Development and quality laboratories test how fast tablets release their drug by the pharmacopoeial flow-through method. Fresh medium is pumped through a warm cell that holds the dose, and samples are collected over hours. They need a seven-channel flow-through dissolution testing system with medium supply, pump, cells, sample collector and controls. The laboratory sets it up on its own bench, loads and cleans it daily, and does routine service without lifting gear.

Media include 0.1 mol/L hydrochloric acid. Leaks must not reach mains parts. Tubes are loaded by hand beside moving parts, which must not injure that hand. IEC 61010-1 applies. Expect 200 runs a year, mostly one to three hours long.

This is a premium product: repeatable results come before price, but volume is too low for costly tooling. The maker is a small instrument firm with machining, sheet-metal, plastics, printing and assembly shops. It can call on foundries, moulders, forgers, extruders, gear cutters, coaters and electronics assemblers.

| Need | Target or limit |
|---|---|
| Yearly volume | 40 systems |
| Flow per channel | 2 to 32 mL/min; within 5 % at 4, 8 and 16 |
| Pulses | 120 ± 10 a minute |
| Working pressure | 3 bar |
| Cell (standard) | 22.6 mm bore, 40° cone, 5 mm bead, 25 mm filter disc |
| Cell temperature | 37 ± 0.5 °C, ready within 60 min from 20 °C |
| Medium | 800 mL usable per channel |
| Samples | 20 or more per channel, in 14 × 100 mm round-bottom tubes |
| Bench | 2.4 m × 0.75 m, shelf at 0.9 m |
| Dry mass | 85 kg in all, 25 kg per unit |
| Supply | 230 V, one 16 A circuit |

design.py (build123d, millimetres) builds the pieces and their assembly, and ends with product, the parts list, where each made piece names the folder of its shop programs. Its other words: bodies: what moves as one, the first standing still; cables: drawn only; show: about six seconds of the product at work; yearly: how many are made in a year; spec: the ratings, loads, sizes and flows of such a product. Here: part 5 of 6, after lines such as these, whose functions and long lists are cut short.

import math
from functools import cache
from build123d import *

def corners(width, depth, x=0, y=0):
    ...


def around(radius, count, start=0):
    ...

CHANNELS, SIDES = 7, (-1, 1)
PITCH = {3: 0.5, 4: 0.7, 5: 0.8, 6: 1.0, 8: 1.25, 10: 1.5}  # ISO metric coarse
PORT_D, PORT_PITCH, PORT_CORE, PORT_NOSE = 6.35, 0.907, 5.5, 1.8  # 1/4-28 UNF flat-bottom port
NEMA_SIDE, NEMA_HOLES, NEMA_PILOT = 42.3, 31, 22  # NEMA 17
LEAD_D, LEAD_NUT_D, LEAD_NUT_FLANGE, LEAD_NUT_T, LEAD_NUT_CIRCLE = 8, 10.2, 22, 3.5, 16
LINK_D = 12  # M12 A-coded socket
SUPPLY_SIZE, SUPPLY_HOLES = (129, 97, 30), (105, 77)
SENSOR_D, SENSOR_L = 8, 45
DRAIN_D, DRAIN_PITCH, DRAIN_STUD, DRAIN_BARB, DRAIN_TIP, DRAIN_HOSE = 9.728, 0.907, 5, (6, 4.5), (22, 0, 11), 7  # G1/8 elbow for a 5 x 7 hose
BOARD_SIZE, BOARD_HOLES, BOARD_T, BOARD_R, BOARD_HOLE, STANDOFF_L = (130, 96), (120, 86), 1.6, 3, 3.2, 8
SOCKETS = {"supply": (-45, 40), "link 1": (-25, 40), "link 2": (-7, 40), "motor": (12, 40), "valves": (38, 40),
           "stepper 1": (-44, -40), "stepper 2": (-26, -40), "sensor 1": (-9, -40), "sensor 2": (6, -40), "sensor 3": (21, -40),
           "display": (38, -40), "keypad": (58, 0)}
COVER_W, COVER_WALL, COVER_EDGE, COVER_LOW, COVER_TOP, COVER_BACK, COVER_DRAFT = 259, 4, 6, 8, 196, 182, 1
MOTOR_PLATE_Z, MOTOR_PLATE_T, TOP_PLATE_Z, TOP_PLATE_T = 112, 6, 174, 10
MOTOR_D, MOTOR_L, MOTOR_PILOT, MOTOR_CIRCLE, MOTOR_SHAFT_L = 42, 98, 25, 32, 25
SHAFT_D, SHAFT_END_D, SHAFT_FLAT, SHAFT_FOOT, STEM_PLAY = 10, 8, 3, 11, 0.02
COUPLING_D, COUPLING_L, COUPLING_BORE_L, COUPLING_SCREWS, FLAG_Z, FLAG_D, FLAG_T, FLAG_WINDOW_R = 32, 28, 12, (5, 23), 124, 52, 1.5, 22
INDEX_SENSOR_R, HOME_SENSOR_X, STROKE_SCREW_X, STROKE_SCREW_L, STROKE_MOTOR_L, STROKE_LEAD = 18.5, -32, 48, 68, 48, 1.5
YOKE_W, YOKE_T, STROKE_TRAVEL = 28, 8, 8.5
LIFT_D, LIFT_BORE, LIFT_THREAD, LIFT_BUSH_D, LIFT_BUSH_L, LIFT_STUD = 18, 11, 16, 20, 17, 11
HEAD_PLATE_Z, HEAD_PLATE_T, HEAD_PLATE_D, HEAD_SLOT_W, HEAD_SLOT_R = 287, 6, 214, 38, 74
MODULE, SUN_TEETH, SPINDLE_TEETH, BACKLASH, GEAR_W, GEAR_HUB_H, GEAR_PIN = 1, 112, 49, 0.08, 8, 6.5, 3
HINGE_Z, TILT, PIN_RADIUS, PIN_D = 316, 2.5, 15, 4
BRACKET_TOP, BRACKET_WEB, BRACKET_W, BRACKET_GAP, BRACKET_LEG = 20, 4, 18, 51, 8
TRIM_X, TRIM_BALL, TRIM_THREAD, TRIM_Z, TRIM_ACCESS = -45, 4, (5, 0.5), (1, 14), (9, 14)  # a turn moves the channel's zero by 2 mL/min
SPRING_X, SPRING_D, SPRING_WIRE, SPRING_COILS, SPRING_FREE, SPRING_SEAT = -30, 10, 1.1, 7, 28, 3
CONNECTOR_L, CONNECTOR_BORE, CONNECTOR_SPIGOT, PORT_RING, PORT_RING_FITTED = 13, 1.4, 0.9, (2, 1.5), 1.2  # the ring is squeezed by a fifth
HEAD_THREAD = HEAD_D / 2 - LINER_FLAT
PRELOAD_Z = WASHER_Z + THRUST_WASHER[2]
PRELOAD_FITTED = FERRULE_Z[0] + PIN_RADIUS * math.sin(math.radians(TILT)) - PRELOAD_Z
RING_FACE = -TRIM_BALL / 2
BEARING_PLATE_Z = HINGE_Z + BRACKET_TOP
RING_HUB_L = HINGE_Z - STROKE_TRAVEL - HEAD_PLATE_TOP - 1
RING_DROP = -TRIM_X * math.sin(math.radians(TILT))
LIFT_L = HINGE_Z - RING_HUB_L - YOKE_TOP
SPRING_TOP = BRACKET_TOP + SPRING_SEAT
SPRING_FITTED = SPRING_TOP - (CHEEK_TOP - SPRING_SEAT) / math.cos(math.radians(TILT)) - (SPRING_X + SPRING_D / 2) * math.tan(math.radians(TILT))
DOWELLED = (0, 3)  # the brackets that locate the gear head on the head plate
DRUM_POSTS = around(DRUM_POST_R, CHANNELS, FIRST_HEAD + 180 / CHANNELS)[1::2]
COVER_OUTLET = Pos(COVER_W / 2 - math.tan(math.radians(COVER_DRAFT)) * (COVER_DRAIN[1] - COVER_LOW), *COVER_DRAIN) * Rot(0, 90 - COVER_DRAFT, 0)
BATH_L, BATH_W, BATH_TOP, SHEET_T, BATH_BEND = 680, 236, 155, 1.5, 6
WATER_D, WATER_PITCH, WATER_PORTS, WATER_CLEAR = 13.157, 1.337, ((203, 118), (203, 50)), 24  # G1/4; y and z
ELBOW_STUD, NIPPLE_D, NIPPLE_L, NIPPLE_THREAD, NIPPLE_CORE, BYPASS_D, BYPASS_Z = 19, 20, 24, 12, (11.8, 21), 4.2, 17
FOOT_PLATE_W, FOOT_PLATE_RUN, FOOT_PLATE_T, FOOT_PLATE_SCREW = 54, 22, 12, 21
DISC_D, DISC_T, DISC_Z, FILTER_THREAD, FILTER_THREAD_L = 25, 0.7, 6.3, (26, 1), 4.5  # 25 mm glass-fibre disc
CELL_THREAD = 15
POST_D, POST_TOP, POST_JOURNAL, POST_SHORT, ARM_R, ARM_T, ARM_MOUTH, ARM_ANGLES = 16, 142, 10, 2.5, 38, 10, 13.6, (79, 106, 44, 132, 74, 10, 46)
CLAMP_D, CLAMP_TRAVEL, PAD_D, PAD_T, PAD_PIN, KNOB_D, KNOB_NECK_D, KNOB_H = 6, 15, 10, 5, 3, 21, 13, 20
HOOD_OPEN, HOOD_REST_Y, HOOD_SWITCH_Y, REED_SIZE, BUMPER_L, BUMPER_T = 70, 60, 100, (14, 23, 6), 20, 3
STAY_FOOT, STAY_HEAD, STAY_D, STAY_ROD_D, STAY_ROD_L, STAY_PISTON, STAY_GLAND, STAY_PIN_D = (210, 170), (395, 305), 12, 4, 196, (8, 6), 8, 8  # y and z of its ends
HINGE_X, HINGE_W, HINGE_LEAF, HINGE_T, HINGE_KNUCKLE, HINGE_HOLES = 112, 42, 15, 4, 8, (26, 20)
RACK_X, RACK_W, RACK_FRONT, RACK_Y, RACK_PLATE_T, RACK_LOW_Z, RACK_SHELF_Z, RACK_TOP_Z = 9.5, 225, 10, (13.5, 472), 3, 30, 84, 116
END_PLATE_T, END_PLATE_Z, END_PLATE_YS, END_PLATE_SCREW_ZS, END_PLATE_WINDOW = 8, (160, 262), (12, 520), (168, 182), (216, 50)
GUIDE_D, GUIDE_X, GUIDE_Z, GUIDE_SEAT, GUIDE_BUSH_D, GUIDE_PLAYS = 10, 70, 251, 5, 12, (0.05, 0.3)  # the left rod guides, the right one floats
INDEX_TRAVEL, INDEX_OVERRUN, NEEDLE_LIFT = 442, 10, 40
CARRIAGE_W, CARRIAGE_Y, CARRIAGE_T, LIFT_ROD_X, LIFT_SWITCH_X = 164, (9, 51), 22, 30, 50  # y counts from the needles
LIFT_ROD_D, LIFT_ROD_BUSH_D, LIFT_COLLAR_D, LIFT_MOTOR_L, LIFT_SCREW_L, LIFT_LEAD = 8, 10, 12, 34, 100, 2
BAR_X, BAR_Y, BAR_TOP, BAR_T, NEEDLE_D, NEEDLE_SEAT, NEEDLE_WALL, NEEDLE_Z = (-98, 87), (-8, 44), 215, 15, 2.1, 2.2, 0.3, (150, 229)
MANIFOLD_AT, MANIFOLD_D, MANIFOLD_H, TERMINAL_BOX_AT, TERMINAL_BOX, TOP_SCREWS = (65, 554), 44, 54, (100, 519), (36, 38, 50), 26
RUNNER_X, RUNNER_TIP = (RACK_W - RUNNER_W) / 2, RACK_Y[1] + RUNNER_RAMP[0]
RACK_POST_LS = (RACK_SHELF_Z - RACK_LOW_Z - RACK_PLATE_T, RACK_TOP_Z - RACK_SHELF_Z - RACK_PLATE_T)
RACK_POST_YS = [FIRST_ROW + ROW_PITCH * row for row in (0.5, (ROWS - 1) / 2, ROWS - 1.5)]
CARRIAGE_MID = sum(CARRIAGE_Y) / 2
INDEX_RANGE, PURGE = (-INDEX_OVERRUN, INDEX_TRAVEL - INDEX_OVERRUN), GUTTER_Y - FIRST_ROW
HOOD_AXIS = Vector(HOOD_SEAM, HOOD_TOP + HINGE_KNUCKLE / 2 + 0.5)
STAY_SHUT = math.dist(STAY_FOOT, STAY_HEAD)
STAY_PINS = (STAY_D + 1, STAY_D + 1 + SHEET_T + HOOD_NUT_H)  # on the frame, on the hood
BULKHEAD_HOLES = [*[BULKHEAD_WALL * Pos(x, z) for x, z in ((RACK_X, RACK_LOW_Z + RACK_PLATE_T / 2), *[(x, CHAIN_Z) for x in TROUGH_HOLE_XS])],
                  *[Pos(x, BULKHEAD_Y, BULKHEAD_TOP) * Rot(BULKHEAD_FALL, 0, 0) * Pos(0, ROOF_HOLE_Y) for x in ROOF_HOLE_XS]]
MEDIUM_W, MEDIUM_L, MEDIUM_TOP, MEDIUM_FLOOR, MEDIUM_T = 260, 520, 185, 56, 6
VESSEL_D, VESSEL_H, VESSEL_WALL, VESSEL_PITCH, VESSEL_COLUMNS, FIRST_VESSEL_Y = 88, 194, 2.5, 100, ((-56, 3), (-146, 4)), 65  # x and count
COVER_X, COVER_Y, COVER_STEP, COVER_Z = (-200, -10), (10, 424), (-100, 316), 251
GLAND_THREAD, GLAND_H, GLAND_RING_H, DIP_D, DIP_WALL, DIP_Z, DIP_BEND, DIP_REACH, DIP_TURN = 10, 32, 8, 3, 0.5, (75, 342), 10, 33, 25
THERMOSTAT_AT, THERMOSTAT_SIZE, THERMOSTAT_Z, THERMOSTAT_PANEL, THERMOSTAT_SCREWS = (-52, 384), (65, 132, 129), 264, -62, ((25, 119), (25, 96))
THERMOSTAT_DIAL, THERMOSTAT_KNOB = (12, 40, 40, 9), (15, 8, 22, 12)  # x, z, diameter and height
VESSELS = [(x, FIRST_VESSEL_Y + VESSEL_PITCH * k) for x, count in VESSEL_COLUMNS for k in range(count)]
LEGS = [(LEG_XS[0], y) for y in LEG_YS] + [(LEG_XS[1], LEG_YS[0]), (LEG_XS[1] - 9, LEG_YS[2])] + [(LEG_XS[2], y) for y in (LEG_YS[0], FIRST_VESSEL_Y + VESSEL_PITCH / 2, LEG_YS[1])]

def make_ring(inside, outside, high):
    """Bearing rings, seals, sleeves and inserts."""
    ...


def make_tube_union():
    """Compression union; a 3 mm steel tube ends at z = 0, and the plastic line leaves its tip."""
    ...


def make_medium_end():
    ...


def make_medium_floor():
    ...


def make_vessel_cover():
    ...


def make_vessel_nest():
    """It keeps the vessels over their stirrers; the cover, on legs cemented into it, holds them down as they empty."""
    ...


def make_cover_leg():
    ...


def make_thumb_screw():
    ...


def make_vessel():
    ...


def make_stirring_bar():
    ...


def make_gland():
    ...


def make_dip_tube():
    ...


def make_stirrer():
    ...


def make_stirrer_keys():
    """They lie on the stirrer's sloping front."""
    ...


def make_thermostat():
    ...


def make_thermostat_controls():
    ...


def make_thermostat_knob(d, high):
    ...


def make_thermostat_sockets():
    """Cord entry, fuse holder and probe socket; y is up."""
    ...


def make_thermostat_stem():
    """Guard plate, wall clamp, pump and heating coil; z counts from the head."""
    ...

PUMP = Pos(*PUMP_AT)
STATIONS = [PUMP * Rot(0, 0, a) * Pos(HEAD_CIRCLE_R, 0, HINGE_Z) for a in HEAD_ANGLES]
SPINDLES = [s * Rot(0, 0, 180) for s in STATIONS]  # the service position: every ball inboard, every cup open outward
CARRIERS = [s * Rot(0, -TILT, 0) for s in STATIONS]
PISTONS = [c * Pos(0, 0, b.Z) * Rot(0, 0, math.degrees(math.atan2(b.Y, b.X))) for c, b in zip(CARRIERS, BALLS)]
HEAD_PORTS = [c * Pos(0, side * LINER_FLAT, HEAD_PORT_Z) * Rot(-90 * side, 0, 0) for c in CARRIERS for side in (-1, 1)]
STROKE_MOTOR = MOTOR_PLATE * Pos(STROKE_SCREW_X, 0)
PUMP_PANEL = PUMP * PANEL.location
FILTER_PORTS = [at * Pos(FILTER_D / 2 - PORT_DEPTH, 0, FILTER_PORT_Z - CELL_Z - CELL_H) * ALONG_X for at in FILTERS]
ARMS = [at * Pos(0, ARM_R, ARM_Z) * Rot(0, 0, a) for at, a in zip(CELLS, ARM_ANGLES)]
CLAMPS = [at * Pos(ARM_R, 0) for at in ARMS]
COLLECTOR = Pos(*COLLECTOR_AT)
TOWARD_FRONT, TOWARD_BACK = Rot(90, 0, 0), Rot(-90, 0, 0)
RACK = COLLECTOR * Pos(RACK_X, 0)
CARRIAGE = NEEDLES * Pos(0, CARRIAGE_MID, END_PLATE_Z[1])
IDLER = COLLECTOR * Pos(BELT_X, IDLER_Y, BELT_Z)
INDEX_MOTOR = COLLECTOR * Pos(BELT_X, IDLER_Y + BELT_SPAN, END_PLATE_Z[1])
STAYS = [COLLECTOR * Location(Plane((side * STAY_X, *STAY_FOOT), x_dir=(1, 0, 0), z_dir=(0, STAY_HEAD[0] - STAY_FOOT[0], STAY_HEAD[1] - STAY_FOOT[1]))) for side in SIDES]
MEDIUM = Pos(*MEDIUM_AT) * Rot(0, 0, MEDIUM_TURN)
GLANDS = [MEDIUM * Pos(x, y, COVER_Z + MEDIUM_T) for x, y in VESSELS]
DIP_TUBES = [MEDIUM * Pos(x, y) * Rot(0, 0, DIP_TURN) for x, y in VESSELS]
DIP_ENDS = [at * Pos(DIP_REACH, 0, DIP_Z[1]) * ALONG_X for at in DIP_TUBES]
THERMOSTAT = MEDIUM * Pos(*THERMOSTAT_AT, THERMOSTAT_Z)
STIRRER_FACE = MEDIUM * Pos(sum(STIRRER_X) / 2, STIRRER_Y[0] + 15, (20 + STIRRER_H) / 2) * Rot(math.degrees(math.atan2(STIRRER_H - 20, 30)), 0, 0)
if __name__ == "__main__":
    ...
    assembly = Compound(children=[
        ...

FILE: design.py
        *[MEDIUM * Pos(0, y) * TOWARD_FRONT * make_medium_end() for y in (MEDIUM_T, MEDIUM_L)],  # Medium end
        MEDIUM * Pos(0, 0, MEDIUM_FLOOR - MEDIUM_T) * make_medium_floor(),  # Medium floor
        MEDIUM * make_stirrer(),  # Stirrer
        STIRRER_FACE * make_stirrer_keys(),  # Stirrer keys
        MEDIUM * Pos(0, 0, MEDIUM_FLOOR) * make_vessel_nest(),  # Vessel nest
        *[MEDIUM * Pos(x, y, MEDIUM_FLOOR) * make_vessel() for x, y in VESSELS],  # Vessel
        *[MEDIUM * Pos(x, y + 15, MEDIUM_FLOOR + VESSEL_WALL) * make_stirring_bar() for x, y in VESSELS],  # Stirring bar
        MEDIUM * Pos(0, 0, COVER_Z) * make_vessel_cover(),  # Vessel cover
        *[MEDIUM * Pos(x, y, COVER_Z) * make_cover_leg() for x, y in LEGS],  # Cover leg
        *[MEDIUM * Pos(x, y, COVER_Z + MEDIUM_T) * make_thumb_screw() for x, y in LEGS],  # Thumb screw
        *[at * make_gland() for at in GLANDS],  # Gland
        *[at * make_ring(GLAND_THREAD, 19, GLAND_RING_H) for at in GLANDS],  # Gland ring
        *[at * make_dip_tube() for at in DIP_TUBES],  # Dip tube
        *[at * make_tube_union() for at in DIP_ENDS],  # Dip union
        THERMOSTAT * make_thermostat(),  # Thermostat
        THERMOSTAT * make_thermostat_controls(),  # Thermostat switch
        THERMOSTAT * Pos(0, THERMOSTAT_PANEL) * TOWARD_FRONT * make_thermostat_sockets(),  # Thermostat sockets
        THERMOSTAT * Pos(THERMOSTAT_DIAL[0], THERMOSTAT_SIZE[1] / 2, THERMOSTAT_DIAL[1]) * TOWARD_BACK * make_thermostat_knob(*THERMOSTAT_DIAL[2:]),  # Thermostat dial
        THERMOSTAT * Pos(THERMOSTAT_KNOB[0], THERMOSTAT_PANEL, THERMOSTAT_KNOB[1]) * TOWARD_FRONT * make_thermostat_knob(*THERMOSTAT_KNOB[2:]),  # Thermostat knob
        THERMOSTAT * make_thermostat_stem(),  # Thermostat stem
    ])


# ---------------------------------------------------------------- The product

def made(folder, material, finish, **more):
    return {"folder": folder, "material": material, "finish": finish, **more}


def bought(name, material, finish, grams, *threads, **more):
    return {"bought": name, "material": material, "finish": finish, "grams": grams, **({"threads": list(threads)} if threads else {}), **more}


def standard(name, finish="stainless steel"):
    return {"bought": name, "finish": finish}


def thread(male, d, pitch, start, end):
    return {"male": male, "d": d, "pitch": pitch, "from": list(start), "to": list(end)}


def every(name, count, first=1):
    return [f"{name}-{n}" for n in range(first, first + count)]


def all_of(name):
    return every(name, CHANNELS)


def share(name, n, count):
    """The copies of a piece that belong to channel n."""
    return every(name, count, (n - 1) * count + 1)


def spot(place, x=0, y=0, z=0):
    return [round(v, 4) for v in (place * Pos(x, y, z)).position]


def way(place, x=0, y=0, z=1):
    return [round(v, 6) for v in ((place * Pos(x, y, z)).position - place.position).normalized()]


ABOVE, BELOW, FRONT, BACK, LEFT, RIGHT = [0, 0, 1], [0, 0, -1], [0, -1, 0], [0, 1, 0], [-1, 0, 0], [1, 0, 0]


def put(copies, side=None, travel=30, **more):
    step = {"put": [copies] if isinstance(copies, str) else copies, **more}
    return {**step, "from": side, "travel": travel} if side else step


def group(name, steps, side=None, travel=30):
    return [{"group": name, "steps": steps}, put("@" + name, side, travel)]


def joined(copies, other, how):
    return [[copy, other, how] for copy in copies]


def on(place, point, heading=None, body="frame"):
    """A point of a cable, given in a place's own coordinates."""
    return [body, spot(place, *point), *([way(place, *heading)] if heading else [])]


def cable(d, finish, *through):
    return {"d": d, "finish": finish, "through": list(through)}


def plugged(board, name, leaving=True):
    """A cable's end on a socket of the drive board, and its rise above the board's parts."""
    points = [on(board, (*SOCKETS[name], z), (0, 0, 1 if leaving else -1)) for z in (BOARD_T, 22)]
    return points if leaving else points[::-1]


def terminal(supply, k, leaving=True):
    return on(supply, (SUPPLY_SIZE[0] / 2 - 8, 9.5 * (k - 3), 16), (0, 0, 1 if leaving else -1))


def stepper_pieces(name, sold, grams):
    holes = [thread(False, 3, PITCH[3], (x, y, 0), (x, y, -4.5)) for x, y in corners(NEMA_HOLES, NEMA_HOLES)]
    return {name: bought(sold, "laminated steel", "black paint", grams, *holes)}


def lead_screw_pieces(name, sold, grams, length, lead):
    return {**stepper_pieces(f"{name} motor", sold, grams),
            f"{name} lead screw": bought(sold, "stainless steel 304", "steel", round(0.35 * length), thread(True, LEAD_D, lead, (0, 0, 3), (0, 0, length))),
            f"{name} nut": bought(sold, "brass", "brass", 14, thread(False, LEAD_D, lead, (0, 0, -5), (0, 0, 10)))}


def grommet_piece(panel):
    return bought(f"rubber grommet for a 10 mm hole in a {panel:g} mm wall, 7 mm bore", "rubber EPDM", "dark grey rubber", 0.4)


def fitting_piece(length):
    return bought("flangeless tube fitting 1/4-28, PEEK", "PEEK", "white plastic", 0.7, thread(True, PORT_D, PORT_PITCH, (0, 0, PORT_NOSE + 0.2), (0, 0, length)))


ALUMINIUM, STAINLESS, TURNED_STAINLESS, ACETAL, SHEET_STEEL = "aluminium 6061-T6", "stainless steel 304", "stainless steel 303", "acetal (POM)", "steel DC01"
GREY, PURPLE, TUBING, BLACK_ANODISED = "#5d6466 paint", "#5e2f52 paint", "#eeeeea plastic", "#1e1e20 anodised"
CHANNEL_NUMBERS = range(1, CHANNELS + 1)
SHARED_PIECES = {
    "supply": bought("enclosed power supply 24 V 108 W, 4.5 A, 129 x 97 x 30, with terminal cover", "aluminium", "aluminium", 340, *[thread(False, 3, PITCH[3], (x, y, 0), (x, y, 3.5)) for x, y in corners(*SUPPLY_HOLES)]),
    "inlet": bought("IEC appliance inlet with two-pole switch and fuse, C14, 10 A, snap-in, with insulating boot", "pa6", "black plastic", 28),
    "link": bought("M12 panel socket with plug, 5 poles, 24 V 4 A", "brass", "black plastic", 32, thread(True, LINK_D, 1, (0, 0, 0), (0, 0, -12))),
    "fork": bought("fork light barrier 24 V, 4 mm gap", "PC", "black plastic", 3),
    "proximity": bought("inductive proximity switch M8 x 1, 24 V PNP, 2 mm range on all metals (factor 1)", "brass", "nickel", 12, thread(True, SENSOR_D, 1, (0, 0, -0.5), (0, 0, 4 - SENSOR_L))),
    "foot": bought("rubber foot 20 x 10 with moulded-in washer, screw hole M4, 9 kg", "rubber", "black rubber", 3.5),
    "tag": bought("ring terminal M4, toothed", "brass", "brass", 1),
    "elbow": bought("swivel hose elbow G1/8 with O-ring, 6 mm barb", "PP", "white plastic", 2, thread(True, DRAIN_D, DRAIN_PITCH, (0, 0, 0), (0, 0, -DRAIN_STUD))),
    "marker": bought("clip-on marker sleeve for 2.5 mm tube, 12 long", "PVC", "#e2d23c plastic", 0.1),
    "board": made("drive_board", "FR4", "green"),
}


def head_module(n):
    """Steps that build one pump head aside and slide its spindle up into the bearings."""
    station, carrier, piston = STATIONS[n - 1], CARRIERS[n - 1], PISTONS[n - 1]
    up, outward, inward = way(carrier), way(carrier, 1, 0, 0), way(carrier, -1, 0, 0)
    return group(f"head module {n}", [
        put(f"Spindle-{n}"), put([f"Ball ring-{n}", f"Ball-{n}"], way(station, -1, 0, 0), 10),
        *group(f"cartridge {n}", [
            put(f"Pump head-{n}"), put(f"Head pin-{n}", outward, 10), put(f"Liner-{n}", up, 85), put(f"Piston seal-{n}", up, 12),
            put(f"Spring cup-{n}", up, 10), put(f"Thrust washer-{n}", up, 10), put(f"Piston spring-{n}", up, 10), put(f"Collar-{n}", way(carrier, z=-1), 90),
            *group(f"piston {n}", [put(f"Ferrule-{n}"), put(f"Drive pin-{n}", way(piston, 1, 0, 0), 15), put(f"Piston-{n}", way(carrier, z=-1), 20)], up, 90)], outward, 40),
        *group(f"carrier {n}", [put(f"Carrier-{n}"), put(f"Trim stud-{n}", up, 16)], inward, 40), put(share("Collar screw", n, 2), way(carrier, z=-1), 42),
        *group(f"bracket {n}", [put(f"Hinge bracket-{n}"), put(share("Bracket dowel", n, 2), ABOVE, 10),
                                *[put(f"Foot dowel-{i + 1}", BELOW, 10) for i, k in enumerate(DOWELLED) if k + 1 == n]], ABOVE, 80),
        *[put(pin, way(station, 0, side, 0), 15) for pin, side in zip(share("Hinge pin", n, 2), (-1, 1))]], BELOW, 40)


def bearing(k):
    return [f"Bearing inner ring-{k}", f"Bearing outer ring-{k}"]


PUMP_MOTOR = "brushless planetary gear motor 42 mm, 24 V 50 W, 57:1, 6 N m, with Hall feedback and driver"
CERAMIC = "matched alumina piston and closed liner, 8 mm, keyed"
SPHERICAL = "spherical plain bearing GE 4, 4 x 12 x 5"
SHAFTS = range(1, CHANNELS + 2)
pump = {
    "pieces": {
        "Pump chassis": made("pump_chassis", SHEET_STEEL, "zinc steel"),
        "Pump cover": made("pump_cover", "aluminium A356", GREY),
        "Drum": made("drum", "ASA", GREY),
        "Pump deck": made("pump_deck", "aluminium 5052-H32", PURPLE),
        "Upper pillar": made("upper_pillar", "free-cutting steel 11SMnPb30", "zinc steel"),
        "Motor plate": made("motor_plate", ALUMINIUM, "aluminium", threads=[thread(False, SENSOR_D, 1, (HOME_SENSOR_X, 0, 0), (HOME_SENSOR_X, 0, MOTOR_PLATE_T))]),
        "Top plate": made("top_plate", ALUMINIUM, "aluminium"),
        "Flag disc": made("flag_disc", STAINLESS, "stainless steel"),
        "Drive shaft": made("drive_shaft", "stainless steel 420", "stainless steel"),
        "Column": made("column", ALUMINIUM, PURPLE),
        "Yoke": made("yoke", ALUMINIUM, "aluminium", threads=[thread(False, LIFT_THREAD, 1, (0, 0, 0), (0, 0, -YOKE_T))]),
        "Lift tube": made("lift_tube", TURNED_STAINLESS, "stainless steel", threads=[thread(True, LIFT_THREAD, 1, (0, 0, -YOKE_T), (0, 0, -2)), thread(True, LIFT_THREAD, 1, (0, 0, LIFT_L + 2), (0, 0, LIFT_L + LIFT_STUD))]),
        "Setting ring": made("setting_ring", TURNED_STAINLESS, "stainless steel", threads=[thread(False, LIFT_THREAD, 1, (0, 0, -RING_HUB_L), (0, 0, RING_FACE))]),
        "Head plate": made("head_plate", ALUMINIUM, "aluminium"),
        "Bearing plate": made("bearing_plate", ALUMINIUM, "aluminium"),
        "Sun gear": made("sun_gear", "aluminium 7075-T6", "aluminium"),
        "Spindle gear": made("spindle_gear", ACETAL, "white plastic"),
        "Spindle": made("spindle", TURNED_STAINLESS, "stainless steel"),
        "Ferrule": made("ferrule", TURNED_STAINLESS, "stainless steel"),
        "Hinge bracket": made("hinge_bracket", ALUMINIUM, "aluminium"),
        "Carrier": made("carrier", ALUMINIUM, "aluminium"),
        "Tilt spring": made("tilt_spring", "spring steel", "steel"), "Piston spring": made("piston_spring", STAINLESS, "stainless steel"),
        "Spring cup": made("spring_cup", TURNED_STAINLESS, "stainless steel"),
        "Pump head": made("pump_head", "PP", "#e6e2cf plastic"),  # PVDF
        "Collar": made("collar", TURNED_STAINLESS, "stainless steel"),
        "Pump board": SHARED_PIECES["board"], "Pump supply": SHARED_PIECES["supply"], "Pump inlet": SHARED_PIECES["inlet"], "Pump socket": SHARED_PIECES["link"],
        "Angle sensor": SHARED_PIECES["fork"], "Stroke switch": SHARED_PIECES["proximity"], "Pump foot": SHARED_PIECES["foot"],
        "Pump motor": bought(PUMP_MOTOR, "steel", "steel", 720, *[thread(False, 4, PITCH[4], (x, y, 0), (x, y, -8)) for x, y in around(MOTOR_CIRCLE / 2, 4, 45)]),
        "Pump motor shaft": bought(PUMP_MOTOR, "steel C45", "steel", 13),
        **lead_screw_pieces("Stroke", "lead screw stepper motor 17 x 48, Tr8 x 1.5, 68 long, 1.5 A", 340, STROKE_SCREW_L, STROKE_LEAD),
        "Pump keypad": bought("membrane keypad 4 x 5 with window, self-adhesive, 5 V", "PET", "#dcdcd8 plastic", 18),
        "Pump display": bought("LCD module 20 x 2, 5 V, I2C", "glass", "#77717a plastic", 55),
        "Piston": bought(CERAMIC, "alumina ceramic", "#efe9d6 plastic", 18), "Liner": bought(CERAMIC, "alumina ceramic", "#efe9d6 plastic", 19),
        "Ball ring": bought(SPHERICAL, "bearing steel 100Cr6", "steel", 1.6), "Ball": bought(SPHERICAL, "bearing steel 100Cr6", "steel", 1.3),
        "Piston seal": bought("spring-energised lip seal 8 x 13 x 3.6, filled PTFE, Hastelloy spring, lips 7.6 and 13.4 when free", "PTFE", "#8a4a3a plastic", 0.5),
        "Port O-ring": {**standard("ORING 2x1.5", "black rubber"), "material": "rubber FKM"},
        "Column V-ring": bought("V-ring VA-40 for shafts of 38 to 43 mm, FKM", "rubber FKM", "#3a2630 rubber", 7),
        "Well elbow": SHARED_PIECES["elbow"], "Cover grommet": grommet_piece(COVER_WALL),
        "Thrust washer": bought("thrust washer 8.3 x 11.2 x 1, filled PTFE", "PTFE", "#8a4a3a plastic", 0.1),
        "Trim stud": bought("ball-end adjusting screw M5 x 0.5 x 16, hexagon socket, with locking patch", "stainless steel", "stainless steel", 2, thread(True, *TRIM_THREAD, (0, 0, TRIM_Z[0]), (0, 0, TRIM_Z[1]))),
        "Coupling": bought("Oldham coupling 32 x 28, bores 8, 7 N m, 2 mm offset", "aluminium", "aluminium", 50,
                           *[thread(False, 5, PITCH[5], (SHAFT_END_D / 2, 0, z), (COUPLING_D / 2, 0, z)) for z in COUPLING_SCREWS]),
        "Column bush": bought("flanged plain bush 18 x 20 x 17, flange 24, plastic", "filled pa6 with solid lubricant", "dark grey plastic", 1.9),
        "Tube grommet": bought("silicone grommet for a 6 mm hole, 3 mm bore", "silicone", "white rubber", 0.2),
        "Pump earth tag": SHARED_PIECES["tag"],
        "Sun gear pin": bought("hardened dowel pin 3 m6 x 24", "bearing steel 100Cr6", "steel", 1.3), "Drive pin": bought("hardened dowel pin 3.97 x 25.4 (5/32 x 1 inch, ASME B18.8.2)", "bearing steel 100Cr6", "steel", 2.4),
        "Head fitting": bought("male connector 1/4-28 with O-ring spigot and nut for 2.5 mm tube, PEEK", "PEEK", "white plastic", 0.7, thread(True, PORT_D, PORT_PITCH, (0, 0, PORT_RING_FITTED), (0, 0, HEAD_THREAD))),
        "Bearing inner ring": standard("BEARING 608", "steel"), "Bearing outer ring": standard("BEARING 608", "steel"),
        "Drum insert": standard("INSERT M4x6", "brass"),
        **{name: standard(size) for size, names in {
            "ISO4762 M3x10": ["Stroke motor screw", "Stroke nut screw"], "ISO4762 M3x40": ["Collar screw"], "ISO4762 M4x14": ["Pump foot screw"],
            "ISO4762 M4x16": ["Column head screw"], "ISO4762 M4x60": ["Bracket screw"], "ISO7380 M3x5": ["Pump supply screw"], "ISO7380 M3x6": ["Pump board screw", "Pump deck screw"],
            "ISO7380 M3x8": ["Angle sensor screw", "Pump display screw"], "ISO7380 M4x12": ["Drum screw"], "ISO7380 M6x16": ["Pillar screw"], "ISO10642 M5x20": ["Hanger screw"],
            "ISO10642 M4x12": ["Pump motor screw", "Cover earth screw"], "ISO10642 M4x20": ["Column foot screw"], "ISO10642 M6x20": ["Top plate screw"], "ISO4026 M5x12": ["Coupling screw"],
            "STANDOFF M3x8": ["Pump standoff"], "STUD M4x12": ["Pump earth stud"],
            "ISO4032 M4": ["Pump earth nut"], "ISO4035 M8x1": ["Stroke switch nut"], "ISO4035 M12x1": ["Pump socket nut"],
            "ISO2338 2x8": ["Head pin"], "ISO2338 3x10": ["Bracket dowel", "Foot dowel"], "ISO2338 3x18": ["Gear pin"], "ISO2338 4x12": ["Hinge pin"]}.items() for name in names}},
    "bodies": {
        "drive shaft": ["Drive shaft-1", "Flag disc-1", "Coupling-1", *every("Coupling screw", 2), "Pump motor shaft-1", "Sun gear-1", "Sun gear pin-1", *share("Bearing inner ring", CHANNELS + 1, 2)],
        "setting ring": ["Setting ring-1", "Lift tube-1", "Yoke-1", "Stroke nut-1", *every("Stroke nut screw", 2)],
        "stroke screw": ["Stroke lead screw-1"],
        **{f"spindle {n}": [f"Spindle-{n}", f"Ball ring-{n}", f"Spindle gear-{n}", f"Gear pin-{n}", *share("Bearing inner ring", n, 2)] for n in CHANNEL_NUMBERS},
        **{f"head {n}": [f"Carrier-{n}", f"Trim stud-{n}", f"Pump head-{n}", f"Head pin-{n}", f"Liner-{n}", f"Collar-{n}", f"Spring cup-{n}", f"Thrust washer-{n}",
                         f"Piston seal-{n}", *share("Collar screw", n, 2), *share("Head fitting", n, 2), *share("Port O-ring", n, 2)] for n in CHANNEL_NUMBERS},
        **{f"piston {n}": [f"Piston-{n}", f"Ferrule-{n}", f"Drive pin-{n}"] for n in CHANNEL_NUMBERS},
        **{f"ball {n}": [f"Ball-{n}"] for n in CHANNEL_NUMBERS}},
    "joins": [
        ["Pump keypad-1", "Pump cover-1", "glue"], ["Pump inlet-1", "Pump chassis-1", "snap"], ["Cover grommet-1", "Pump cover-1", "snap"], ["Column V-ring-1", "Column-1", "press"],
        *joined(every("Drum insert", 3), "Drum-1", "press"),  # melted in
        *joined([*every("Pump standoff", 4), "Pump earth stud-1"], "Pump chassis-1", "press"),
        *joined(every("Column bush", 2), "Column-1", "press"), *joined(every("Tube grommet", CHANNELS), "Pump deck-1", "snap"),
        *joined(every("Bearing outer ring", 2 * len(SHAFTS)), "Bearing plate-1", "press"),
        *[join for n, shaft in zip(SHAFTS, [*all_of("Spindle"), "Drive shaft-1"]) for join in joined(share("Bearing inner ring", n, 2), shaft, "glue")],  # sliding fits with retaining compound
        *[[f"Foot dowel-{i + 1}", f"Hinge bracket-{k + 1}", "press"] for i, k in enumerate(DOWELLED)],
        ["Sun gear pin-1", "Sun gear-1", "press"], ["Sun gear pin-1", "Drive shaft-1", "press"],
        *[join for n in CHANNEL_NUMBERS for join in (
            *joined([f"Ball ring-{n}", f"Gear pin-{n}"], f"Spindle-{n}", "press"), [f"Gear pin-{n}", f"Spindle gear-{n}", "press"],
            [f"Piston-{n}", f"Ferrule-{n}", "glue"], [f"Drive pin-{n}", f"Ferrule-{n}", "press"], *joined([f"Head pin-{n}", f"Liner-{n}"], f"Pump head-{n}", "press"),
            *joined([*share("Hinge pin", n, 2), *share("Bracket dowel", n, 2)], f"Hinge bracket-{n}", "press"))]],
    "joints": [
        {"name": "pump", "type": "hinge", "on": "frame", "moves": "drive shaft", "at": spot(PUMP, z=BEARING_PLATE_Z), "axis": ABOVE},
        {"name": "stroke", "type": "slide", "on": "frame", "moves": "setting ring", "at": spot(PUMP, z=HEAD_PLATE_Z), "axis": BELOW, "range": [-RING_DROP, STROKE_TRAVEL - RING_DROP]},
        {"name": "stroke screw", "type": "hinge", "on": "frame", "moves": "stroke screw", "at": spot(STROKE_MOTOR), "axis": ABOVE},
        *[joint for n, station, carrier, piston in zip(CHANNEL_NUMBERS, STATIONS, CARRIERS, PISTONS) for joint in (
            {"name": f"spindle {n}", "type": "hinge", "on": "frame", "moves": f"spindle {n}", "at": spot(station, z=BRACKET_TOP), "axis": ABOVE},
            {"name": f"tilt {n}", "type": "hinge", "on": "frame", "moves": f"head {n}", "at": spot(station), "axis": way(station, 0, -1, 0), "range": [-TILT, 11 - TILT]},
            {"name": f"piston {n}", "type": "turn-slide", "on": f"head {n}", "moves": f"piston {n}", "at": spot(piston), "axis": way(carrier)},
            {"name": f"ball {n}", "type": "slide", "on": f"piston {n}", "moves": f"ball {n}", "at": spot(piston, PIN_RADIUS), "axis": way(piston, 1, 0, 0)})]],
    "stops": [{"joint": "stroke", "at": -RING_DROP, "between": ["Yoke-1", "Column bush-1"]}, {"joint": "stroke", "at": STROKE_TRAVEL - RING_DROP, "between": ["Setting ring-1", "Column bush-2"]}],
    "loops": [{"between": [f"ball {n}", f"spindle {n}"], "type": "ball", "at": spot(at, PIN_RADIUS), "axis": way(at, 1, 0, 0)} for n, at in zip(CHANNEL_NUMBERS, SPINDLES)],
    # Each tilt spring holds its trim stud on the setting ring with 0.7 N m or more; a piston at the relief pressure lifts it with about 0.5 N m.
    "followers": [{"joint": f"tilt {n}", "between": [f"Trim stud-{n}", "Setting ring-1"], "toward": 1} for n in CHANNEL_NUMBERS],
    "couples": [
        {"follows": "stroke screw", "drive": "stroke", "ratio": 360 / STROKE_LEAD, "between": ["Stroke lead screw-1", "Stroke nut-1"], "unit": True},
        *[{"follows": f"spindle {n}", "drive": "pump", "ratio": -SUN_TEETH / SPINDLE_TEETH, "between": [f"Spindle gear-{n}", "Sun gear-1"]} for n in CHANNEL_NUMBERS]],
    "springs": [spring for n, station, carrier in zip(CHANNEL_NUMBERS, STATIONS, CARRIERS) for spring in (
        {"copy": f"Tilt spring-{n}", "from": [f"head {n}", spot(station, SPRING_X, 0, SPRING_TOP - SPRING_FITTED)], "to": ["frame", spot(station, SPRING_X, 0, SPRING_TOP)]},
        {"copy": f"Piston spring-{n}", "from": [f"head {n}", spot(carrier, z=PRELOAD_Z)], "to": [f"piston {n}", spot(carrier, z=PRELOAD_Z + PRELOAD_FITTED)]})],
    "drives": [{"joint": "pump", "by": ["Pump motor-1", "Pump motor shaft-1"], "rated": 6, "peak": 7, "speed": 315},
               {"joint": "stroke", "by": ["Stroke motor-1", "Stroke lead screw-1"], "rated": 300, "peak": 450, "speed": 0.3}],
    # The setting ring and the screws of coupling and pillars get thread locker, the hanger screws sealant.
    # The whole mechanism hangs from the cover. Undoing the four foot screws frees the chassis alone, with board, fuse, supply and inlet; the board's leads unplug.
    # At the service position, with the drum off and its two collar screws out, a head slides outward as a cartridge, with its piston.
    "order": group("pump", [
        put("Pump cover-1"), put("Cover earth screw-1", ABOVE), put("Pump earth tag-2", BELOW), put("Pump earth nut-2", BELOW),
        put("Pump display-1", way(PUMP_PANEL, z=-1), 15), put(every("Pump display screw", 4), way(PUMP_PANEL, z=-1), 12),
        put("Pump keypad-1", way(PUMP_PANEL), 10), put("Well elbow-1", BELOW), put("Cover grommet-1", way(COVER_OUTLET), 10),
        *group("drive", [
            put("Motor plate-1"), put(["Pump motor-1", "Pump motor shaft-1"], BELOW, 40), put(every("Pump motor screw", 4), ABOVE),
            put(["Stroke motor-1", "Stroke lead screw-1"], BELOW, 80), put(every("Stroke motor screw", 4), ABOVE),
            put("Stroke switch-1", ABOVE, 20), put("Stroke switch nut-1", ABOVE, 45),
            put("Flag disc-1", ABOVE), put("Coupling-1", ABOVE), put("Coupling screw-1", RIGHT, 14), put("Angle sensor-1", FRONT), put(every("Angle sensor screw", 2), ABOVE),
            put(every("Upper pillar", 4), ABOVE), put(every("Pillar screw", 4), BELOW),
            *group("column", [
                put("Column-1"), put("Top plate-1", BELOW), put(every("Column foot screw", 4), BELOW), put("Column bush-1", BELOW), put("Column bush-2", ABOVE),
                *group("lift", [put("Yoke-1"), put("Stroke nut-1", BELOW), put(every("Stroke nut screw", 2), BELOW), put("Lift tube-1", ABOVE)], BELOW, 150)], ABOVE, 40),
            put(every("Top plate screw", 4), ABOVE), put("Drive shaft-1", ABOVE, 190), put("Coupling screw-2", RIGHT, 14)], BELOW, 370),
        put(every("Hanger screw", 4), ABOVE), put("Column V-ring-1", ABOVE, 180),
        *group("chassis", [
            put("Pump chassis-1"), put([*every("Pump standoff", 4), "Pump earth stud-1"], BELOW, 15), put("Pump earth tag-1", ABOVE), put("Pump earth nut-1", ABOVE),
            put("Pump supply-1", ABOVE, 130), put(every("Pump supply screw", 4), BELOW), put("Pump board-1", ABOVE), put(every("Pump board screw", 4), ABOVE),
            put(["Pump inlet-1", "Pump socket-1"], BACK, 40), put("Pump socket nut-1", FRONT, 15)], BELOW, 130),
        put(every("Pump foot", 4), BELOW), put(every("Pump foot screw", 4), BELOW),
        put("Pump deck-1", ABOVE, 180), put(every("Pump deck screw", 4), ABOVE), put(every("Tube grommet", CHANNELS), FRONT, 10),
        put("Head plate-1", ABOVE, 90), put(every("Column head screw", 4), ABOVE), put("Setting ring-1", ABOVE, 80),
        *group("gear head", [  # the bearings are pressed by their outer rings into the bare plate
            put("Bearing plate-1"), *[put(bearing(2 * k - 1), BELOW, 10) for k in SHAFTS], *[put(bearing(2 * k), ABOVE, 10) for k in SHAFTS],
            put(all_of("Tilt spring"), BELOW, 10), *[step for n in CHANNEL_NUMBERS for step in head_module(n)],
            *[step for n, at in zip(CHANNEL_NUMBERS, STATIONS) for step in (put(f"Spindle gear-{n}", ABOVE), put(f"Gear pin-{n}", way(at, 1, 0, 0), 20))]], ABOVE, 165),
        put(every("Bracket screw", 2 * CHANNELS), ABOVE, 65), put("Sun gear-1", ABOVE), put("Sun gear pin-1", RIGHT, 26),
        *[put(f"{name}-{k + 1}", path=[[8 * v for v in way(at)], [60 * v for v in way(STATIONS[k // 2], 1, 0, 0)]]) for k, at in enumerate(HEAD_PORTS) for name in ("Port O-ring", "Head fitting")],
        *group("drum", [put("Drum-1"), put(every("Drum insert", 3), BELOW, 12)], ABOVE, 90),
        *[put(f"Drum screw-{k + 1}", path=[[0, 0, -25], [x, y, 0]]) for k, (x, y) in enumerate(DRUM_POSTS)]], ABOVE, 30),
}

def water_piece(name, material, finish, grams, length=9):
    return bought(name, material, finish, grams, thread(True, WATER_D, WATER_PITCH, (0, 0, 0), (0, 0, -length)))


KNOB_SCREW = "knurled knob screw M6 x 25 with knurled spigot and cap, knob 21"
CIRCULATOR = "flow heater and circulator 230 V 1500 W, with thermostat and thermal cut-out"
bath = {
    "pieces": {
        "Bath shell": made("bath_shell", SHEET_STEEL, GREY), "Bath end": made("bath_end", SHEET_STEEL, GREY),
        "Tank floor": made("tank_floor", "PVC", "#24282a plastic"), "Tank side": made("tank_side", "PVC", "#24282a plastic"), "Tank end": made("tank_end", "PVC", "#24282a plastic"),  # smoked, so that the level shows
        "Deck gasket": made("deck_gasket", "rubber EPDM", "black rubber"),
        "Bath deck": made("bath_deck", "PVC", "#dededc plastic"),
        "Deck cap": made("deck_cap", ACETAL, "black plastic"),
        "Line comb": made("line_comb", ACETAL, "white plastic"),
        "Foot plate": made("foot_plate", ALUMINIUM, BLACK_ANODISED, threads=[thread(False, 10, PITCH[10], (0, ARM_R, 0), (0, ARM_R, FOOT_PLATE_T))]),
        "Cell seat": made("cell_seat", "PVC", "black plastic"),  # it stands 0.1 N hydrochloric acid
        "Feed pipe": made("feed_pipe", "stainless steel 316", "stainless steel"), "Standpipe": made("standpipe", "stainless steel 316", "stainless steel"),
        "Jacket": made("jacket", "acrylic", "clear"), "Cell": made("cell", "acrylic", "clear"),
        "Filter head": made("filter_head", "acrylic", "clear", threads=[thread(False, *FILTER_THREAD, (0, 0, 0), (0, 0, FILTER_THREAD_L))]),
        "Filter ring": made("filter_ring", "acrylic", "clear", threads=[thread(True, *FILTER_THREAD, (0, 0, 0.3), (0, 0, FILTER_THREAD_L - 0.5))]),
        "Tablet holder": made("tablet_holder", "stainless steel 316", "stainless steel", flexible=True), "Warming coil": made("warming_coil", "stainless steel 316", "stainless steel"),
        "Post": made("post", "stainless steel 17-4 PH", "#d8d8d6 satin steel", threads=[thread(True, 10, PITCH[10], (0, 0, -11), (0, 0, -2.5))]),
        "Clamp arm": made("clamp_arm", "aluminium 7075-T6", "aluminium"), "Clamp pad": made("clamp_pad", ACETAL, "white plastic"),
        "Clamp screw": bought(KNOB_SCREW, "stainless steel", "stainless steel", 8, thread(True, CLAMP_D, PITCH[6], (0, 0, 0), (0, 0, ARM_T + CLAMP_TRAVEL))),
        "Clamp knob": bought(KNOB_SCREW, "pa6", "black plastic", 5), "Knob cap": bought(KNOB_SCREW, "pa6", "#e2d23c plastic", 1),
        "Bead": bought("ruby ball 5 mm", "ruby", "#b04050 plastic", 0.3), "Screen": bought("filter screen 23 mm, 40 mesh", "stainless steel 316", "stainless steel", 0.5),
        "Filter disc": bought("glass-fibre filter disc 25 mm, 2.7 micron", "glass fibre", "white plastic", 0.06),
        "Relief valve": bought("relief valve tee, PEEK and FFKM, opens at 4 bar, for 3 and 2.5 mm tube, with two drain barbs and a cap", "PEEK", "white plastic", 4),
        "Distributor": bought("hose distributor with foot, 8 mm tail to 7 barbs with 1 mm orifices", "PP", "white plastic", 6), "Distributor screw": standard("ISO7380 M3x8"),
        "Inlet nipple": made("inlet_nipple", "PVC", "#24282a plastic"), "Line marker": SHARED_PIECES["marker"],
        "Coil fitting": fitting_piece(CELL_THREAD), "Filter fitting": fitting_piece(CELL_THREAD),
        "Jacket O-ring": standard("ORING 38.4x2", "black rubber"), "Nose O-ring": standard("ORING 5x1.5", "black rubber"), "Rim O-ring": {**standard("ORING 27.5x1.5", "clear"), "material": "silicone"},
        "Hose elbow": water_piece("hose elbow G1/4 with O-ring, 10 mm barb", "brass", "brass", 52, ELBOW_STUD), "Drain cock": water_piece("drain cock G1/4 with O-ring", "PP", "black plastic", 14),
        "Float switch": water_piece("side-entry float switch G1/4 with O-ring, reed contact 24 V", "PP", "white plastic", 12),
        "Probe": bought("Pt100 temperature probe with handle, stem 4 x 100", "pa6", "black plastic", 45),
        "Flow heater": bought(CIRCULATOR, "steel", GREY, 3400), "Heater pump": bought(CIRCULATOR, "pa6", "black plastic", 600),
        "Waste box": bought("waste box 0.8 L with 10 mm drain barb", "PP", "#2f5fc4 plastic", 85),
        "Bath foot": SHARED_PIECES["foot"], "Bath foot screw": standard("ISO4762 M4x10"), "Tank insert": standard("INSERT M4x6", "brass"), "Bath deck screw": standard("ISO10642 M4x20"), "Comb screw": standard("ISO7380 M3x20"),
        "Seat screw": standard("ISO7380 M4x30"), "Foot plate screw": standard("ISO7380 M5x16"), "Arm screw": standard("ISO10642 M6x16")},
    "bodies": {**{f"arm {n}": [f"Clamp arm-{n}"] for n in CHANNEL_NUMBERS},
               **{f"clamp {n}": [f"Clamp screw-{n}", f"Clamp knob-{n}", f"Knob cap-{n}", f"Clamp pad-{n}"] for n in CHANNEL_NUMBERS}},
    "joins": [
        *joined(every("Bath end", 2), "Bath shell-1", "weld"),  # TIG, dressed flush
        *joined([*every("Tank side", 2), *every("Tank end", 2)], "Tank floor-1", "glue"), *[[side, end, "glue"] for side in every("Tank side", 2) for end in every("Tank end", 2)],
        *joined(every("Tank insert", 4), "Tank floor-1", "press"),  # knurled
        *[[f"Warming coil-{n}", f"{end}-{n}", "crimp"] for n in CHANNEL_NUMBERS for end in ("Coil fitting", "Relief valve")],  # a nut squeezes a ferrule onto the tube
        *joined([*all_of("Deck cap"), "Probe-1"], "Bath deck-1", "rests"),
        *[join for n in CHANNEL_NUMBERS for join in (
            [f"Jacket-{n}", f"Jacket O-ring-{n}", "press"], [f"Cell-{n}", f"Cell seat-{n}", "rests"], [f"Filter head-{n}", f"Rim O-ring-{n}", "press"],
            *joined([f"Feed pipe-{n}", f"Standpipe-{n}"], f"Cell seat-{n}", "glue"),
            [f"Bead-{n}", f"Cell-{n}", "rests"], [f"Tablet holder-{n}", f"Cell-{n}", "snap"], [f"Screen-{n}", f"Filter head-{n}", "press"], [f"Clamp pad-{n}", f"Clamp screw-{n}", "press"])]],
    "joints": [joint for n, arm, clamp in zip(CHANNEL_NUMBERS, ARMS, CLAMPS) for joint in (
        {"name": f"swing {n}", "type": "hinge", "on": "frame", "moves": f"arm {n}", "at": spot(arm, z=4), "axis": ABOVE},
        {"name": f"clamp {n}", "type": "screw", "on": f"arm {n}", "moves": f"clamp {n}", "at": spot(clamp, z=ARM_T / 2), "axis": BELOW, "pitch": PITCH[6], "range": [0, 360 * CLAMP_TRAVEL / PITCH[6]]})],
    "stops": [stop for n in CHANNEL_NUMBERS for stop in ({"joint": f"clamp {n}", "at": 0, "between": [f"Clamp pad-{n}", f"Clamp arm-{n}"]},
                                                         {"joint": f"clamp {n}", "at": 360 * CLAMP_TRAVEL / PITCH[6], "between": [f"Clamp knob-{n}", f"Clamp arm-{n}"]})],
    # The deck is plumbed on the bench, with its distributor. Only the supply hose ties it to the tank; that lets it rise 250, and is pushed on or off with the deck up.
    "order": [
        *group("bath", [
            put("Bath shell-1"), put(every("Bath end", 2), ABOVE, 150),
            *group("tank", [put("Tank floor-1"), put(every("Tank insert", 4), BELOW), put(every("Tank side", 2), ABOVE), put(every("Tank end", 2), ABOVE, 140)], ABOVE, 150),
            put(every("Bath foot", 4), BELOW), put(every("Bath foot screw", 4), BELOW), put(["Hose elbow-1", "Float switch-1"], LEFT, 55), put(["Hose elbow-2", "Drain cock-1"], RIGHT, 20),
            put("Inlet nipple-1", path=[[-12, 0, 0], [0, 0, 60]]), put("Deck gasket-1", ABOVE),
            *group("deck", [
                put("Bath deck-1"), put("Line comb-1", ABOVE), put(every("Comb screw", 2), ABOVE), put("Distributor-1", BELOW), put(every("Distributor screw", 2), BELOW), put(all_of("Foot plate"), ABOVE),
                *[step for n in CHANNEL_NUMBERS for step in group(f"seat {n}", [put(f"Cell seat-{n}"), put([f"Feed pipe-{n}", f"Standpipe-{n}"], ABOVE, 50)], ABOVE, 40)],
                put([*all_of("Seat screw"), *all_of("Foot plate screw")], BELOW),
                put(all_of("Post"), ABOVE), put(all_of("Coil fitting"), BELOW),
                *[step for n in CHANNEL_NUMBERS for step in group(f"coil {n}", [put(f"Warming coil-{n}"), put(f"Relief valve-{n}", ABOVE, 12)], BELOW)],
                *[step for n in CHANNEL_NUMBERS for step in group(f"arm {n}", [
                    put(f"Clamp arm-{n}"), put([f"Clamp screw-{n}", f"Clamp knob-{n}", f"Knob cap-{n}"], ABOVE), put(f"Clamp pad-{n}", BELOW, 10)], ABOVE)],
                put(all_of("Arm screw"), ABOVE)], ABOVE, 140),
            put(every("Bath deck screw", 4), ABOVE), put([*all_of("Deck cap"), "Probe-1"], ABOVE, 110),
            put(all_of("Jacket O-ring"), ABOVE, 150), put(all_of("Jacket"), ABOVE, 150), put(all_of("Nose O-ring"), ABOVE, 150),
            *[step for n, at in zip(CHANNEL_NUMBERS, FILTER_PORTS) for step in group(f"cell {n}", [
                put(f"Cell-{n}"), put(f"Rim O-ring-{n}", ABOVE, 10), put(f"Bead-{n}", ABOVE, 70), put(f"Tablet holder-{n}", ABOVE, 20),
                *group(f"filter {n}", [put(f"Filter head-{n}"), *[put(f"{name}-{n}", BELOW, 16) for name in ("Screen", "Filter disc", "Filter ring")],
                                       put(f"Filter fitting-{n}", way(at), 12)], ABOVE, 12)], ABOVE, 100)]], ABOVE, 400),
        put(["Flow heater-1", "Heater pump-1"], ABOVE, 400), put("Waste box-1", ABOVE, 400), put(all_of("Line marker"), ABOVE)],
    "beside": ["Waste box-1"],
}

INDEX_STEPPER = "NEMA stepper motor 17, 42 x 40, D shaft 5, 0.42 N m, 1.5 A"
IDLER_UNIT = "toothed idler GT2, 20 teeth, 6 mm belt, on its ball bearing and spacer, bore 5"
HINGE_UNIT = "plastic hinge 42 x 30"
TERMINAL_UNIT = "terminal box with 8-way strip and cable gland, 24 V"
STAY_UNIT = "gas spring 4/12, 100 N, damped both ways, 100 stroke, 317 long, eyes 8"
PAIR = (1, 2)
collector = {
    "pieces": {
        "Collector frame": made("collector_frame", STAINLESS, "stainless steel"), "Drip tray": made("drip_tray", "PVC", "#9a9c9c plastic"), "Rear panel": made("rear_panel", STAINLESS, "stainless steel"),
        "Bench bracket": made("bench_bracket", STAINLESS, "stainless steel"),
        "Bulkhead": made("bulkhead", STAINLESS, "stainless steel"), "Rack stop": made("rack_stop", STAINLESS, "stainless steel"), "Chain trough": made("chain_trough", STAINLESS, "stainless steel"),
        "Hood": made("hood", SHEET_STEEL, GREY), "Hood side": made("hood_side", SHEET_STEEL, GREY), "Rear hood": made("rear_hood", SHEET_STEEL, GREY),
        "Valve rail": made("valve_rail", "acrylic", "clear"),
        "End plate": made("end_plate", ALUMINIUM, "aluminium", threads=[thread(False, SENSOR_D, 1, (0, GUIDE_Z, 0), (0, GUIDE_Z, -END_PLATE_T))]),
        "Carriage": made("carriage", ALUMINIUM, "aluminium", threads=[thread(False, SENSOR_D, 1, (LIFT_SWITCH_X, 0, 0), (LIFT_SWITCH_X, 0, -CARRIAGE_T))]),
        "Motor bracket": made("motor_bracket", STAINLESS, "stainless steel"), "Idler bracket": made("idler_bracket", STAINLESS, "stainless steel"),
        "Belt clamp": made("belt_clamp", ALUMINIUM, "aluminium"), "Belt jaw": made("belt_jaw", STAINLESS, "stainless steel"),
        "Needle bar": made("needle_bar", ACETAL, "white plastic", threads=[thread(False, 6, PITCH[6], (s * LIFT_ROD_X, CARRIAGE_MID, 0), (s * LIFT_ROD_X, CARRIAGE_MID, -BAR_T)) for s in (-1, 1)]),
        "Needle": made("needle", "stainless steel 316", "stainless steel"), "Lock pin": made("lock_pin", TURNED_STAINLESS, "stainless steel"),
        "Needle weight": made("needle_weight", TURNED_STAINLESS, "stainless steel"),
        "Purge gutter": made("purge_gutter", "PVC", "#9a9c9c plastic"), "Gutter elbow": SHARED_PIECES["elbow"], "Frame grommet": grommet_piece(SHEET_T), "Sample marker": SHARED_PIECES["marker"],
        "Lift rod": made("lift_rod", TURNED_STAINLESS, "stainless steel", threads=[thread(True, 6, PITCH[6], (0, 0, 1 - BAR_T), (0, 0, -2))]),
        "Rack floor": made("rack_floor", "aluminium 5052-H32", BLACK_ANODISED), "Rack top": made("rack_top", "aluminium 5052-H32", BLACK_ANODISED),
        "Rack handle": made("rack_handle", STAINLESS, "polished stainless steel"), "Rack skirt": made("rack_skirt", STAINLESS, "polished stainless steel"),
        "Rack shelf": made("rack_shelf", "aluminium 5052-H32", BLACK_ANODISED),
        **{f"Rack {name}": made(f"rack_{name}", TURNED_STAINLESS, "stainless steel", threads=[thread(True, 4, PITCH[4], (0, 0, -11), (0, 0, -1.5)), thread(False, 4, PITCH[4], (0, 0, high), (0, 0, high - 9))])
           for name, high in zip(("post", "spacer"), RACK_POST_LS)},
        "Rack runner": made("rack_runner", ACETAL, "black plastic", threads=[thread(False, 4, PITCH[4], (0, y, 0), (0, y, -10)) for y in RACK_POST_YS]),
        "Rack track": made("rack_track", "HDPE", "black plastic"),
        "Chain end": bought("end link of a cable chain 10 x 16, bend radius 18, 15 links of 20", "pa6", "black plastic", 3),
        **{name: bought("nylon P-clip 9 mm, for M4", "pa6", "white plastic", 0.6) for name in ("Tube clip", "Lead clip")},
        "Hood bumper": bought("rubber edge trim for 1.5 mm sheet, 20 long, self-adhesive", "rubber", "black rubber", 0.6),
        "Collector board": SHARED_PIECES["board"], "Collector supply": SHARED_PIECES["supply"], "Collector inlet": SHARED_PIECES["inlet"], "Collector socket": SHARED_PIECES["link"],
        "Index switch": SHARED_PIECES["proximity"], "Lift switch": SHARED_PIECES["proximity"], "Rack switch": SHARED_PIECES["proximity"],
        **stepper_pieces("Index motor", INDEX_STEPPER, 270), "Index motor shaft": bought(INDEX_STEPPER, "steel", "steel", 5),
        **lead_screw_pieces("Lift", "lead screw stepper motor 17 x 34, Tr8 x 2, 100 long, 1.3 A", 214, LIFT_SCREW_L, LIFT_LEAD),
        "Pulley": bought("toothed belt wheel, 2 mm pitch, 20 teeth, for a 5 mm D shaft, one set screw", "aluminium 6061", "aluminium", 6, thread(False, 3, PITCH[3], (2.5, 0, -8), (8, 0, -8))),
        "Idler": bought(IDLER_UNIT, "aluminium 6061", "aluminium", 3), "Idler axle": bought(IDLER_UNIT, "stainless steel", "stainless steel", 5),
        "Belt": bought("timing belt round-tooth 2 mm, 6 wide, endless, 1096 long, 548 teeth", "rubber", "black rubber", 8, flexible=True),
        "Guide rod": bought("ground stainless guide rod 10 h6 x 518", "stainless steel 420", "stainless steel", 315),
        "Guide bush": bought("flanged plain bush 10 x 12 x 10, flange 18, plastic", "filled pa6 with solid lubricant", "dark grey plastic", 0.7),
        "Floating bush": bought("flanged plain bush 10.3 x 12 x 10, flange 18, plastic", "filled pa6 with solid lubricant", "dark grey plastic", 0.6),
        "Lift bush": bought("flanged plain bush 8 x 10 x 10, flange 15, plastic", "filled pa6 with solid lubricant", "dark grey plastic", 0.5),
        "Front stop": bought("rubber sleeve 9.7 x 16 x 18", "rubber", "black rubber", 3), "Rear stop": bought("rubber sleeve 9.7 x 16 x 4", "rubber", "black rubber", 0.6),
        "Hood leaf": bought(HINGE_UNIT, "pa6", "black plastic", 4), "Rear leaf": bought(HINGE_UNIT, "pa6", "black plastic", 5),
        "Valve": bought("three-way solenoid isolation valve, PTFE wetted, 24 V 2.5 W, open to waste at rest", "PTFE", "#e4e6e6 plastic", 45, thread(False, 3, PITCH[3], (0, 0, 0), (0, 0, 6))),
        "Union": bought("bulkhead union M6, bored through for 2.5 mm tube, ETFE", "ETFE", "#e4e6e6 plastic", 4, thread(True, 6, PITCH[6], (0, 0, 0), (0, 0, -9))),
        "Waste manifold": bought("tube manifold, 7 to 1", "acrylic", "clear", 90, *[thread(False, 3, PITCH[3], (0, s * TOP_SCREWS / 2, 0), (0, s * TOP_SCREWS / 2, 8)) for s in (-1, 1)]),
        "Gland insert": bought(TERMINAL_UNIT, "rubber", "black rubber", 0.3),
        "Terminal box": bought(TERMINAL_UNIT, "PC", "#d9dcdc plastic", 50, *[thread(False, 3, PITCH[3], (0, s * TOP_SCREWS / 2, 0), (0, s * TOP_SCREWS / 2, 8)) for s in (-1, 1)]),
        "Collector earth tag": SHARED_PIECES["tag"], "Cable grommet": bought("membrane grommet IP67 for a 9 mm hole in 1.5 mm sheet, leads of 2 to 5 mm", "rubber", "black rubber", 0.4),
        "Stay rod": bought(STAY_UNIT, "stainless steel", "stainless steel", 24), "Stay tube": bought(STAY_UNIT, "stainless steel", "stainless steel", 52),
        **{name: bought(f"sleeve nut M3, shank 8 x {long:g}, hexagon socket", "stainless steel", "stainless steel", 6, thread(False, 3, PITCH[3], (0, 0, 0), (0, 0, 8))) for name, long in zip(("Stay foot pin", "Stay head pin"), STAY_PINS)},
        "Hood switch": bought("reed switch 23 x 14 x 6, self-adhesive, 24 V 0.5 A, closes within 8 mm", "pa6", "black plastic", 4),
        "Hood magnet": bought("cased magnet 23 x 14 x 6, self-adhesive", "pa6", "black plastic", 4),
        "Collector foot": standard("FOOT 20x10", "grey rubber"), "Hinge screw": standard("TAPPING 2.9x9.5", "blackened steel"),
        **{name: {**standard(size), "material": "hardened stainless steel"}  # the kinds made for stainless sheet: PEM SP, SO4 and FH4
           for name, size in (("Hood nut", "CLINCH M4"), ("Bench nut", "CLINCH M4"), ("Collector standoff", "STANDOFF M3x8"), ("Collector earth stud", "STUD M4x12"))},
        **{name: standard(size) for size, names in {
            "ISO7380 M4x6": ["Hood screw", "Bench screw"], "ISO7380 M4x10": ["Rack screw", "Switch target", "Clip screw"], "ISO7380 M3x4": ["Collector supply screw"], "ISO7380 M3x5": ["Strip screw"],
            "ISO7380 M3x6": ["Collector board screw", "Index motor screw"], "ISO7380 M3x8": ["Box screw", "End plate screw", "Stay screw"], "ISO7380 M3x10": ["Belt bracket screw", "Track screw"], "ISO7380 M3x12": ["Valve screw"],
            "ISO7380 M5x25": ["Idler screw"], "ISO4035 M5": ["Idler nut"], "ISO4762 M3x12": ["Lift nut screw"], "ISO4762 M3x14": ["Belt jaw screw"], "ISO4762 M3x25": ["Lift motor screw"], "ISO4762 M3x35": ["Belt clamp screw"],
            "ISO10642 M3x6": ["Trough screw"], "ISO10642 M3x10": ["Chain screw"], "ISO10642 M3x20": ["Gutter screw"], "ISO7380 M4x8": ["Lead clip screw"], "DIN1587 M4": ["Dome nut"],
            "ISO4026 M3x5": ["Pulley screw"], "TAPPING 2.9x6.5": ["Rear panel screw"], "STANDOFF M3x8": ["Hood rest"], "DIN6799 6": ["Lift clip"],
            "ISO4032 M4": ["Collector earth nut"], "ISO4035 M6": ["Union nut"], "ISO4035 M8x1": ["Index switch nut", "Lift switch nut", "Rack switch nut"], "ISO4035 M12x1": ["Collector socket nut"]}.items() for name in names}},
    "bodies": {
        "carriage": ["Carriage-1", *every("Guide bush", 2), *every("Floating bush", 2), *every("Lift bush", 4), "Belt clamp-1", *every("Belt clamp screw", 2), "Belt jaw-1", *every("Belt jaw screw", 2),
                     "Lift motor-1", *every("Lift motor screw", 4), "Lift switch-1", "Lift switch nut-1"],
        "needle bar": ["Needle bar-1", "Switch target-1", *every("Needle", CHANNELS), "Lift nut-1", *every("Lift nut screw", 2), *every("Lift rod", 2), *every("Lift clip", 2),
                       *all_of("Needle weight"), "Lock pin-1", "Chain end-2", *every("Chain screw", 2)],
        "hood": ["Hood-1", *every("Hood side", 2), *every("Hood leaf", 2), *every("Hinge screw", 8)[::2], *every("Hood rest", 2), *every("Stay head pin", 2), *every("Stay screw", 2, 3), "Hood magnet-1",
                 "Valve rail-1", *all_of("Valve"), *all_of("Valve screw"), "Lead clip-1", "Lead clip screw-1", "Dome nut-1"],
        **{f"stay {part} {k}": [f"Stay {part}-{k}"] for k in PAIR for part in ("rod", "tube")},
        "lift screw": ["Lift lead screw-1"], "pulley": ["Pulley-1", "Pulley screw-1", "Index motor shaft-1"], "idler": ["Idler-1"],
        "rack": ["Rack floor-1", "Rack shelf-1", "Rack top-1", "Rack handle-1", "Rack skirt-1", *every("Rack post", 6), *every("Rack spacer", 6), *every("Rack runner", 2),
                 *every("Rack screw", 6), *every("Strip screw", 4)]},
    "joins": [
        *joined(["Rack stop-1", "Chain trough-1", "Bulkhead-1"], "Collector frame-1", "weld"),  # spot welds, and TIG tacks up the bulkhead's edges
        ["Drip tray-1", "Collector frame-1", "rests"], *joined(every("Hood bumper", 2), "Collector frame-1", "glue"),
        *joined(every("Hood side", 2), "Hood-1", "weld"),  # TIG, dressed flush
        *joined(every("Collector foot", 4), "Collector frame-1", "glue"), *joined([*every("Hood nut", 4), *every("Bench nut", 4)], "Collector frame-1", "press"),
        ["Hood switch-1", "Collector frame-1", "glue"], ["Hood magnet-1", "Hood side-2", "glue"],
        *[[f"Hood rest-{k}", f"Hood side-{k}", "press"] for k in PAIR],  # like all standoffs, studs and sheet nuts, clinched: the sheet flows into a groove under the head
        ["Collector earth stud-2", "Bulkhead-1", "press"], ["Collector earth stud-3", "Rear hood-1", "press"], *joined(every("Cable grommet", len(BULKHEAD_HOLES)), "Bulkhead-1", "snap"),
        *joined([*every("Collector standoff", 4), "Collector earth stud-1"], "Rear panel-1", "press"), ["Collector inlet-1", "Rear panel-1", "snap"],
        *joined([*every("Guide bush", 2), *every("Floating bush", 2), *every("Lift bush", 4)], "Carriage-1", "press"),
        *[[f"Needle-{n}", f"Needle weight-{n}", "glue"] for n in CHANNEL_NUMBERS], *joined([*all_of("Needle weight"), "Lock pin-1"], "Needle bar-1", "rests"),
        ["Frame grommet-1", "Collector frame-1", "snap"],
        *[join for k in PAIR for join in ([f"Front stop-{k}", f"Guide rod-{k}", "press"], [f"Rear stop-{k}", f"Guide rod-{k}", "press"], [f"Lift clip-{k}", f"Lift rod-{k}", "snap"])]],
    "joints": [
        {"name": "index", "type": "slide", "on": "frame", "moves": "carriage", "at": spot(CARRIAGE, -GUIDE_X, 0, GUIDE_Z - END_PLATE_Z[1]), "axis": BACK, "range": list(INDEX_RANGE)},
        {"name": "pulley", "type": "hinge", "on": "frame", "moves": "pulley", "at": spot(INDEX_MOTOR), "axis": ABOVE},
        {"name": "idler", "type": "hinge", "on": "frame", "moves": "idler", "at": spot(IDLER), "axis": ABOVE},
        {"name": "needles", "type": "slide", "on": "carriage", "moves": "needle bar", "at": spot(CARRIAGE, LIFT_ROD_X, 0, -CARRIAGE_T / 2), "axis": BELOW, "range": [0, NEEDLE_LIFT]},
        {"name": "lift screw", "type": "hinge", "on": "carriage", "moves": "lift screw", "at": spot(CARRIAGE), "axis": ABOVE},
        {"name": "rack", "type": "slide", "on": "frame", "moves": "rack", "at": spot(RACK, 0, sum(RACK_Y) / 2, RACK_LOW_Z), "axis": FRONT, "range": [0, RUNNER_TIP], "comes_out": True, "lifts_off": True},
        # The gas springs carry the hood from 8 degrees up; below that its weight shuts it, against their damping, onto the bumpers.
        {"name": "hood", "type": "hinge", "on": "frame", "moves": "hood", "at": spot(COLLECTOR, HINGE_X, HOOD_AXIS.X, HOOD_AXIS.Y), "axis": LEFT, "range": [0, HOOD_OPEN], "holds_by": ["Stay rod-1", "Stay tube-1"]},
        *[joint for k, stay in zip(PAIR, STAYS) for joint in (
            {"name": f"stay {k}", "type": "hinge", "on": "frame", "moves": f"stay rod {k}", "at": spot(stay), "axis": RIGHT},
            {"name": f"stay travel {k}", "type": "slide", "on": f"stay rod {k}", "moves": f"stay tube {k}", "at": spot(stay, z=STAY_ROD_L), "axis": way(stay)})]],
    "loops": [{"between": [f"stay tube {k}", "hood"], "at": spot(stay, z=STAY_SHUT), "axis": RIGHT} for k, stay in zip(PAIR, STAYS)],
    "stops": [{"joint": "index", "at": INDEX_RANGE[0], "between": ["Guide bush-1", "Front stop-1"]}, {"joint": "index", "at": INDEX_RANGE[1], "between": ["Guide bush-2", "Rear stop-1"]},
              {"joint": "needles", "at": 0, "between": ["Lift rod-1", "Lift bush-1"]}, {"joint": "needles", "at": NEEDLE_LIFT, "between": ["Lift clip-1", "Lift bush-3"]},
              {"joint": "rack", "at": 0, "between": ["Rack floor-1", "Rack stop-1"]},
              {"joint": "hood", "at": 0, "between": ["Hood rest-1", "Hood bumper-1"]}, {"joint": "hood", "at": HOOD_OPEN, "between": ["Stay rod-1", "Stay tube-1"]}],
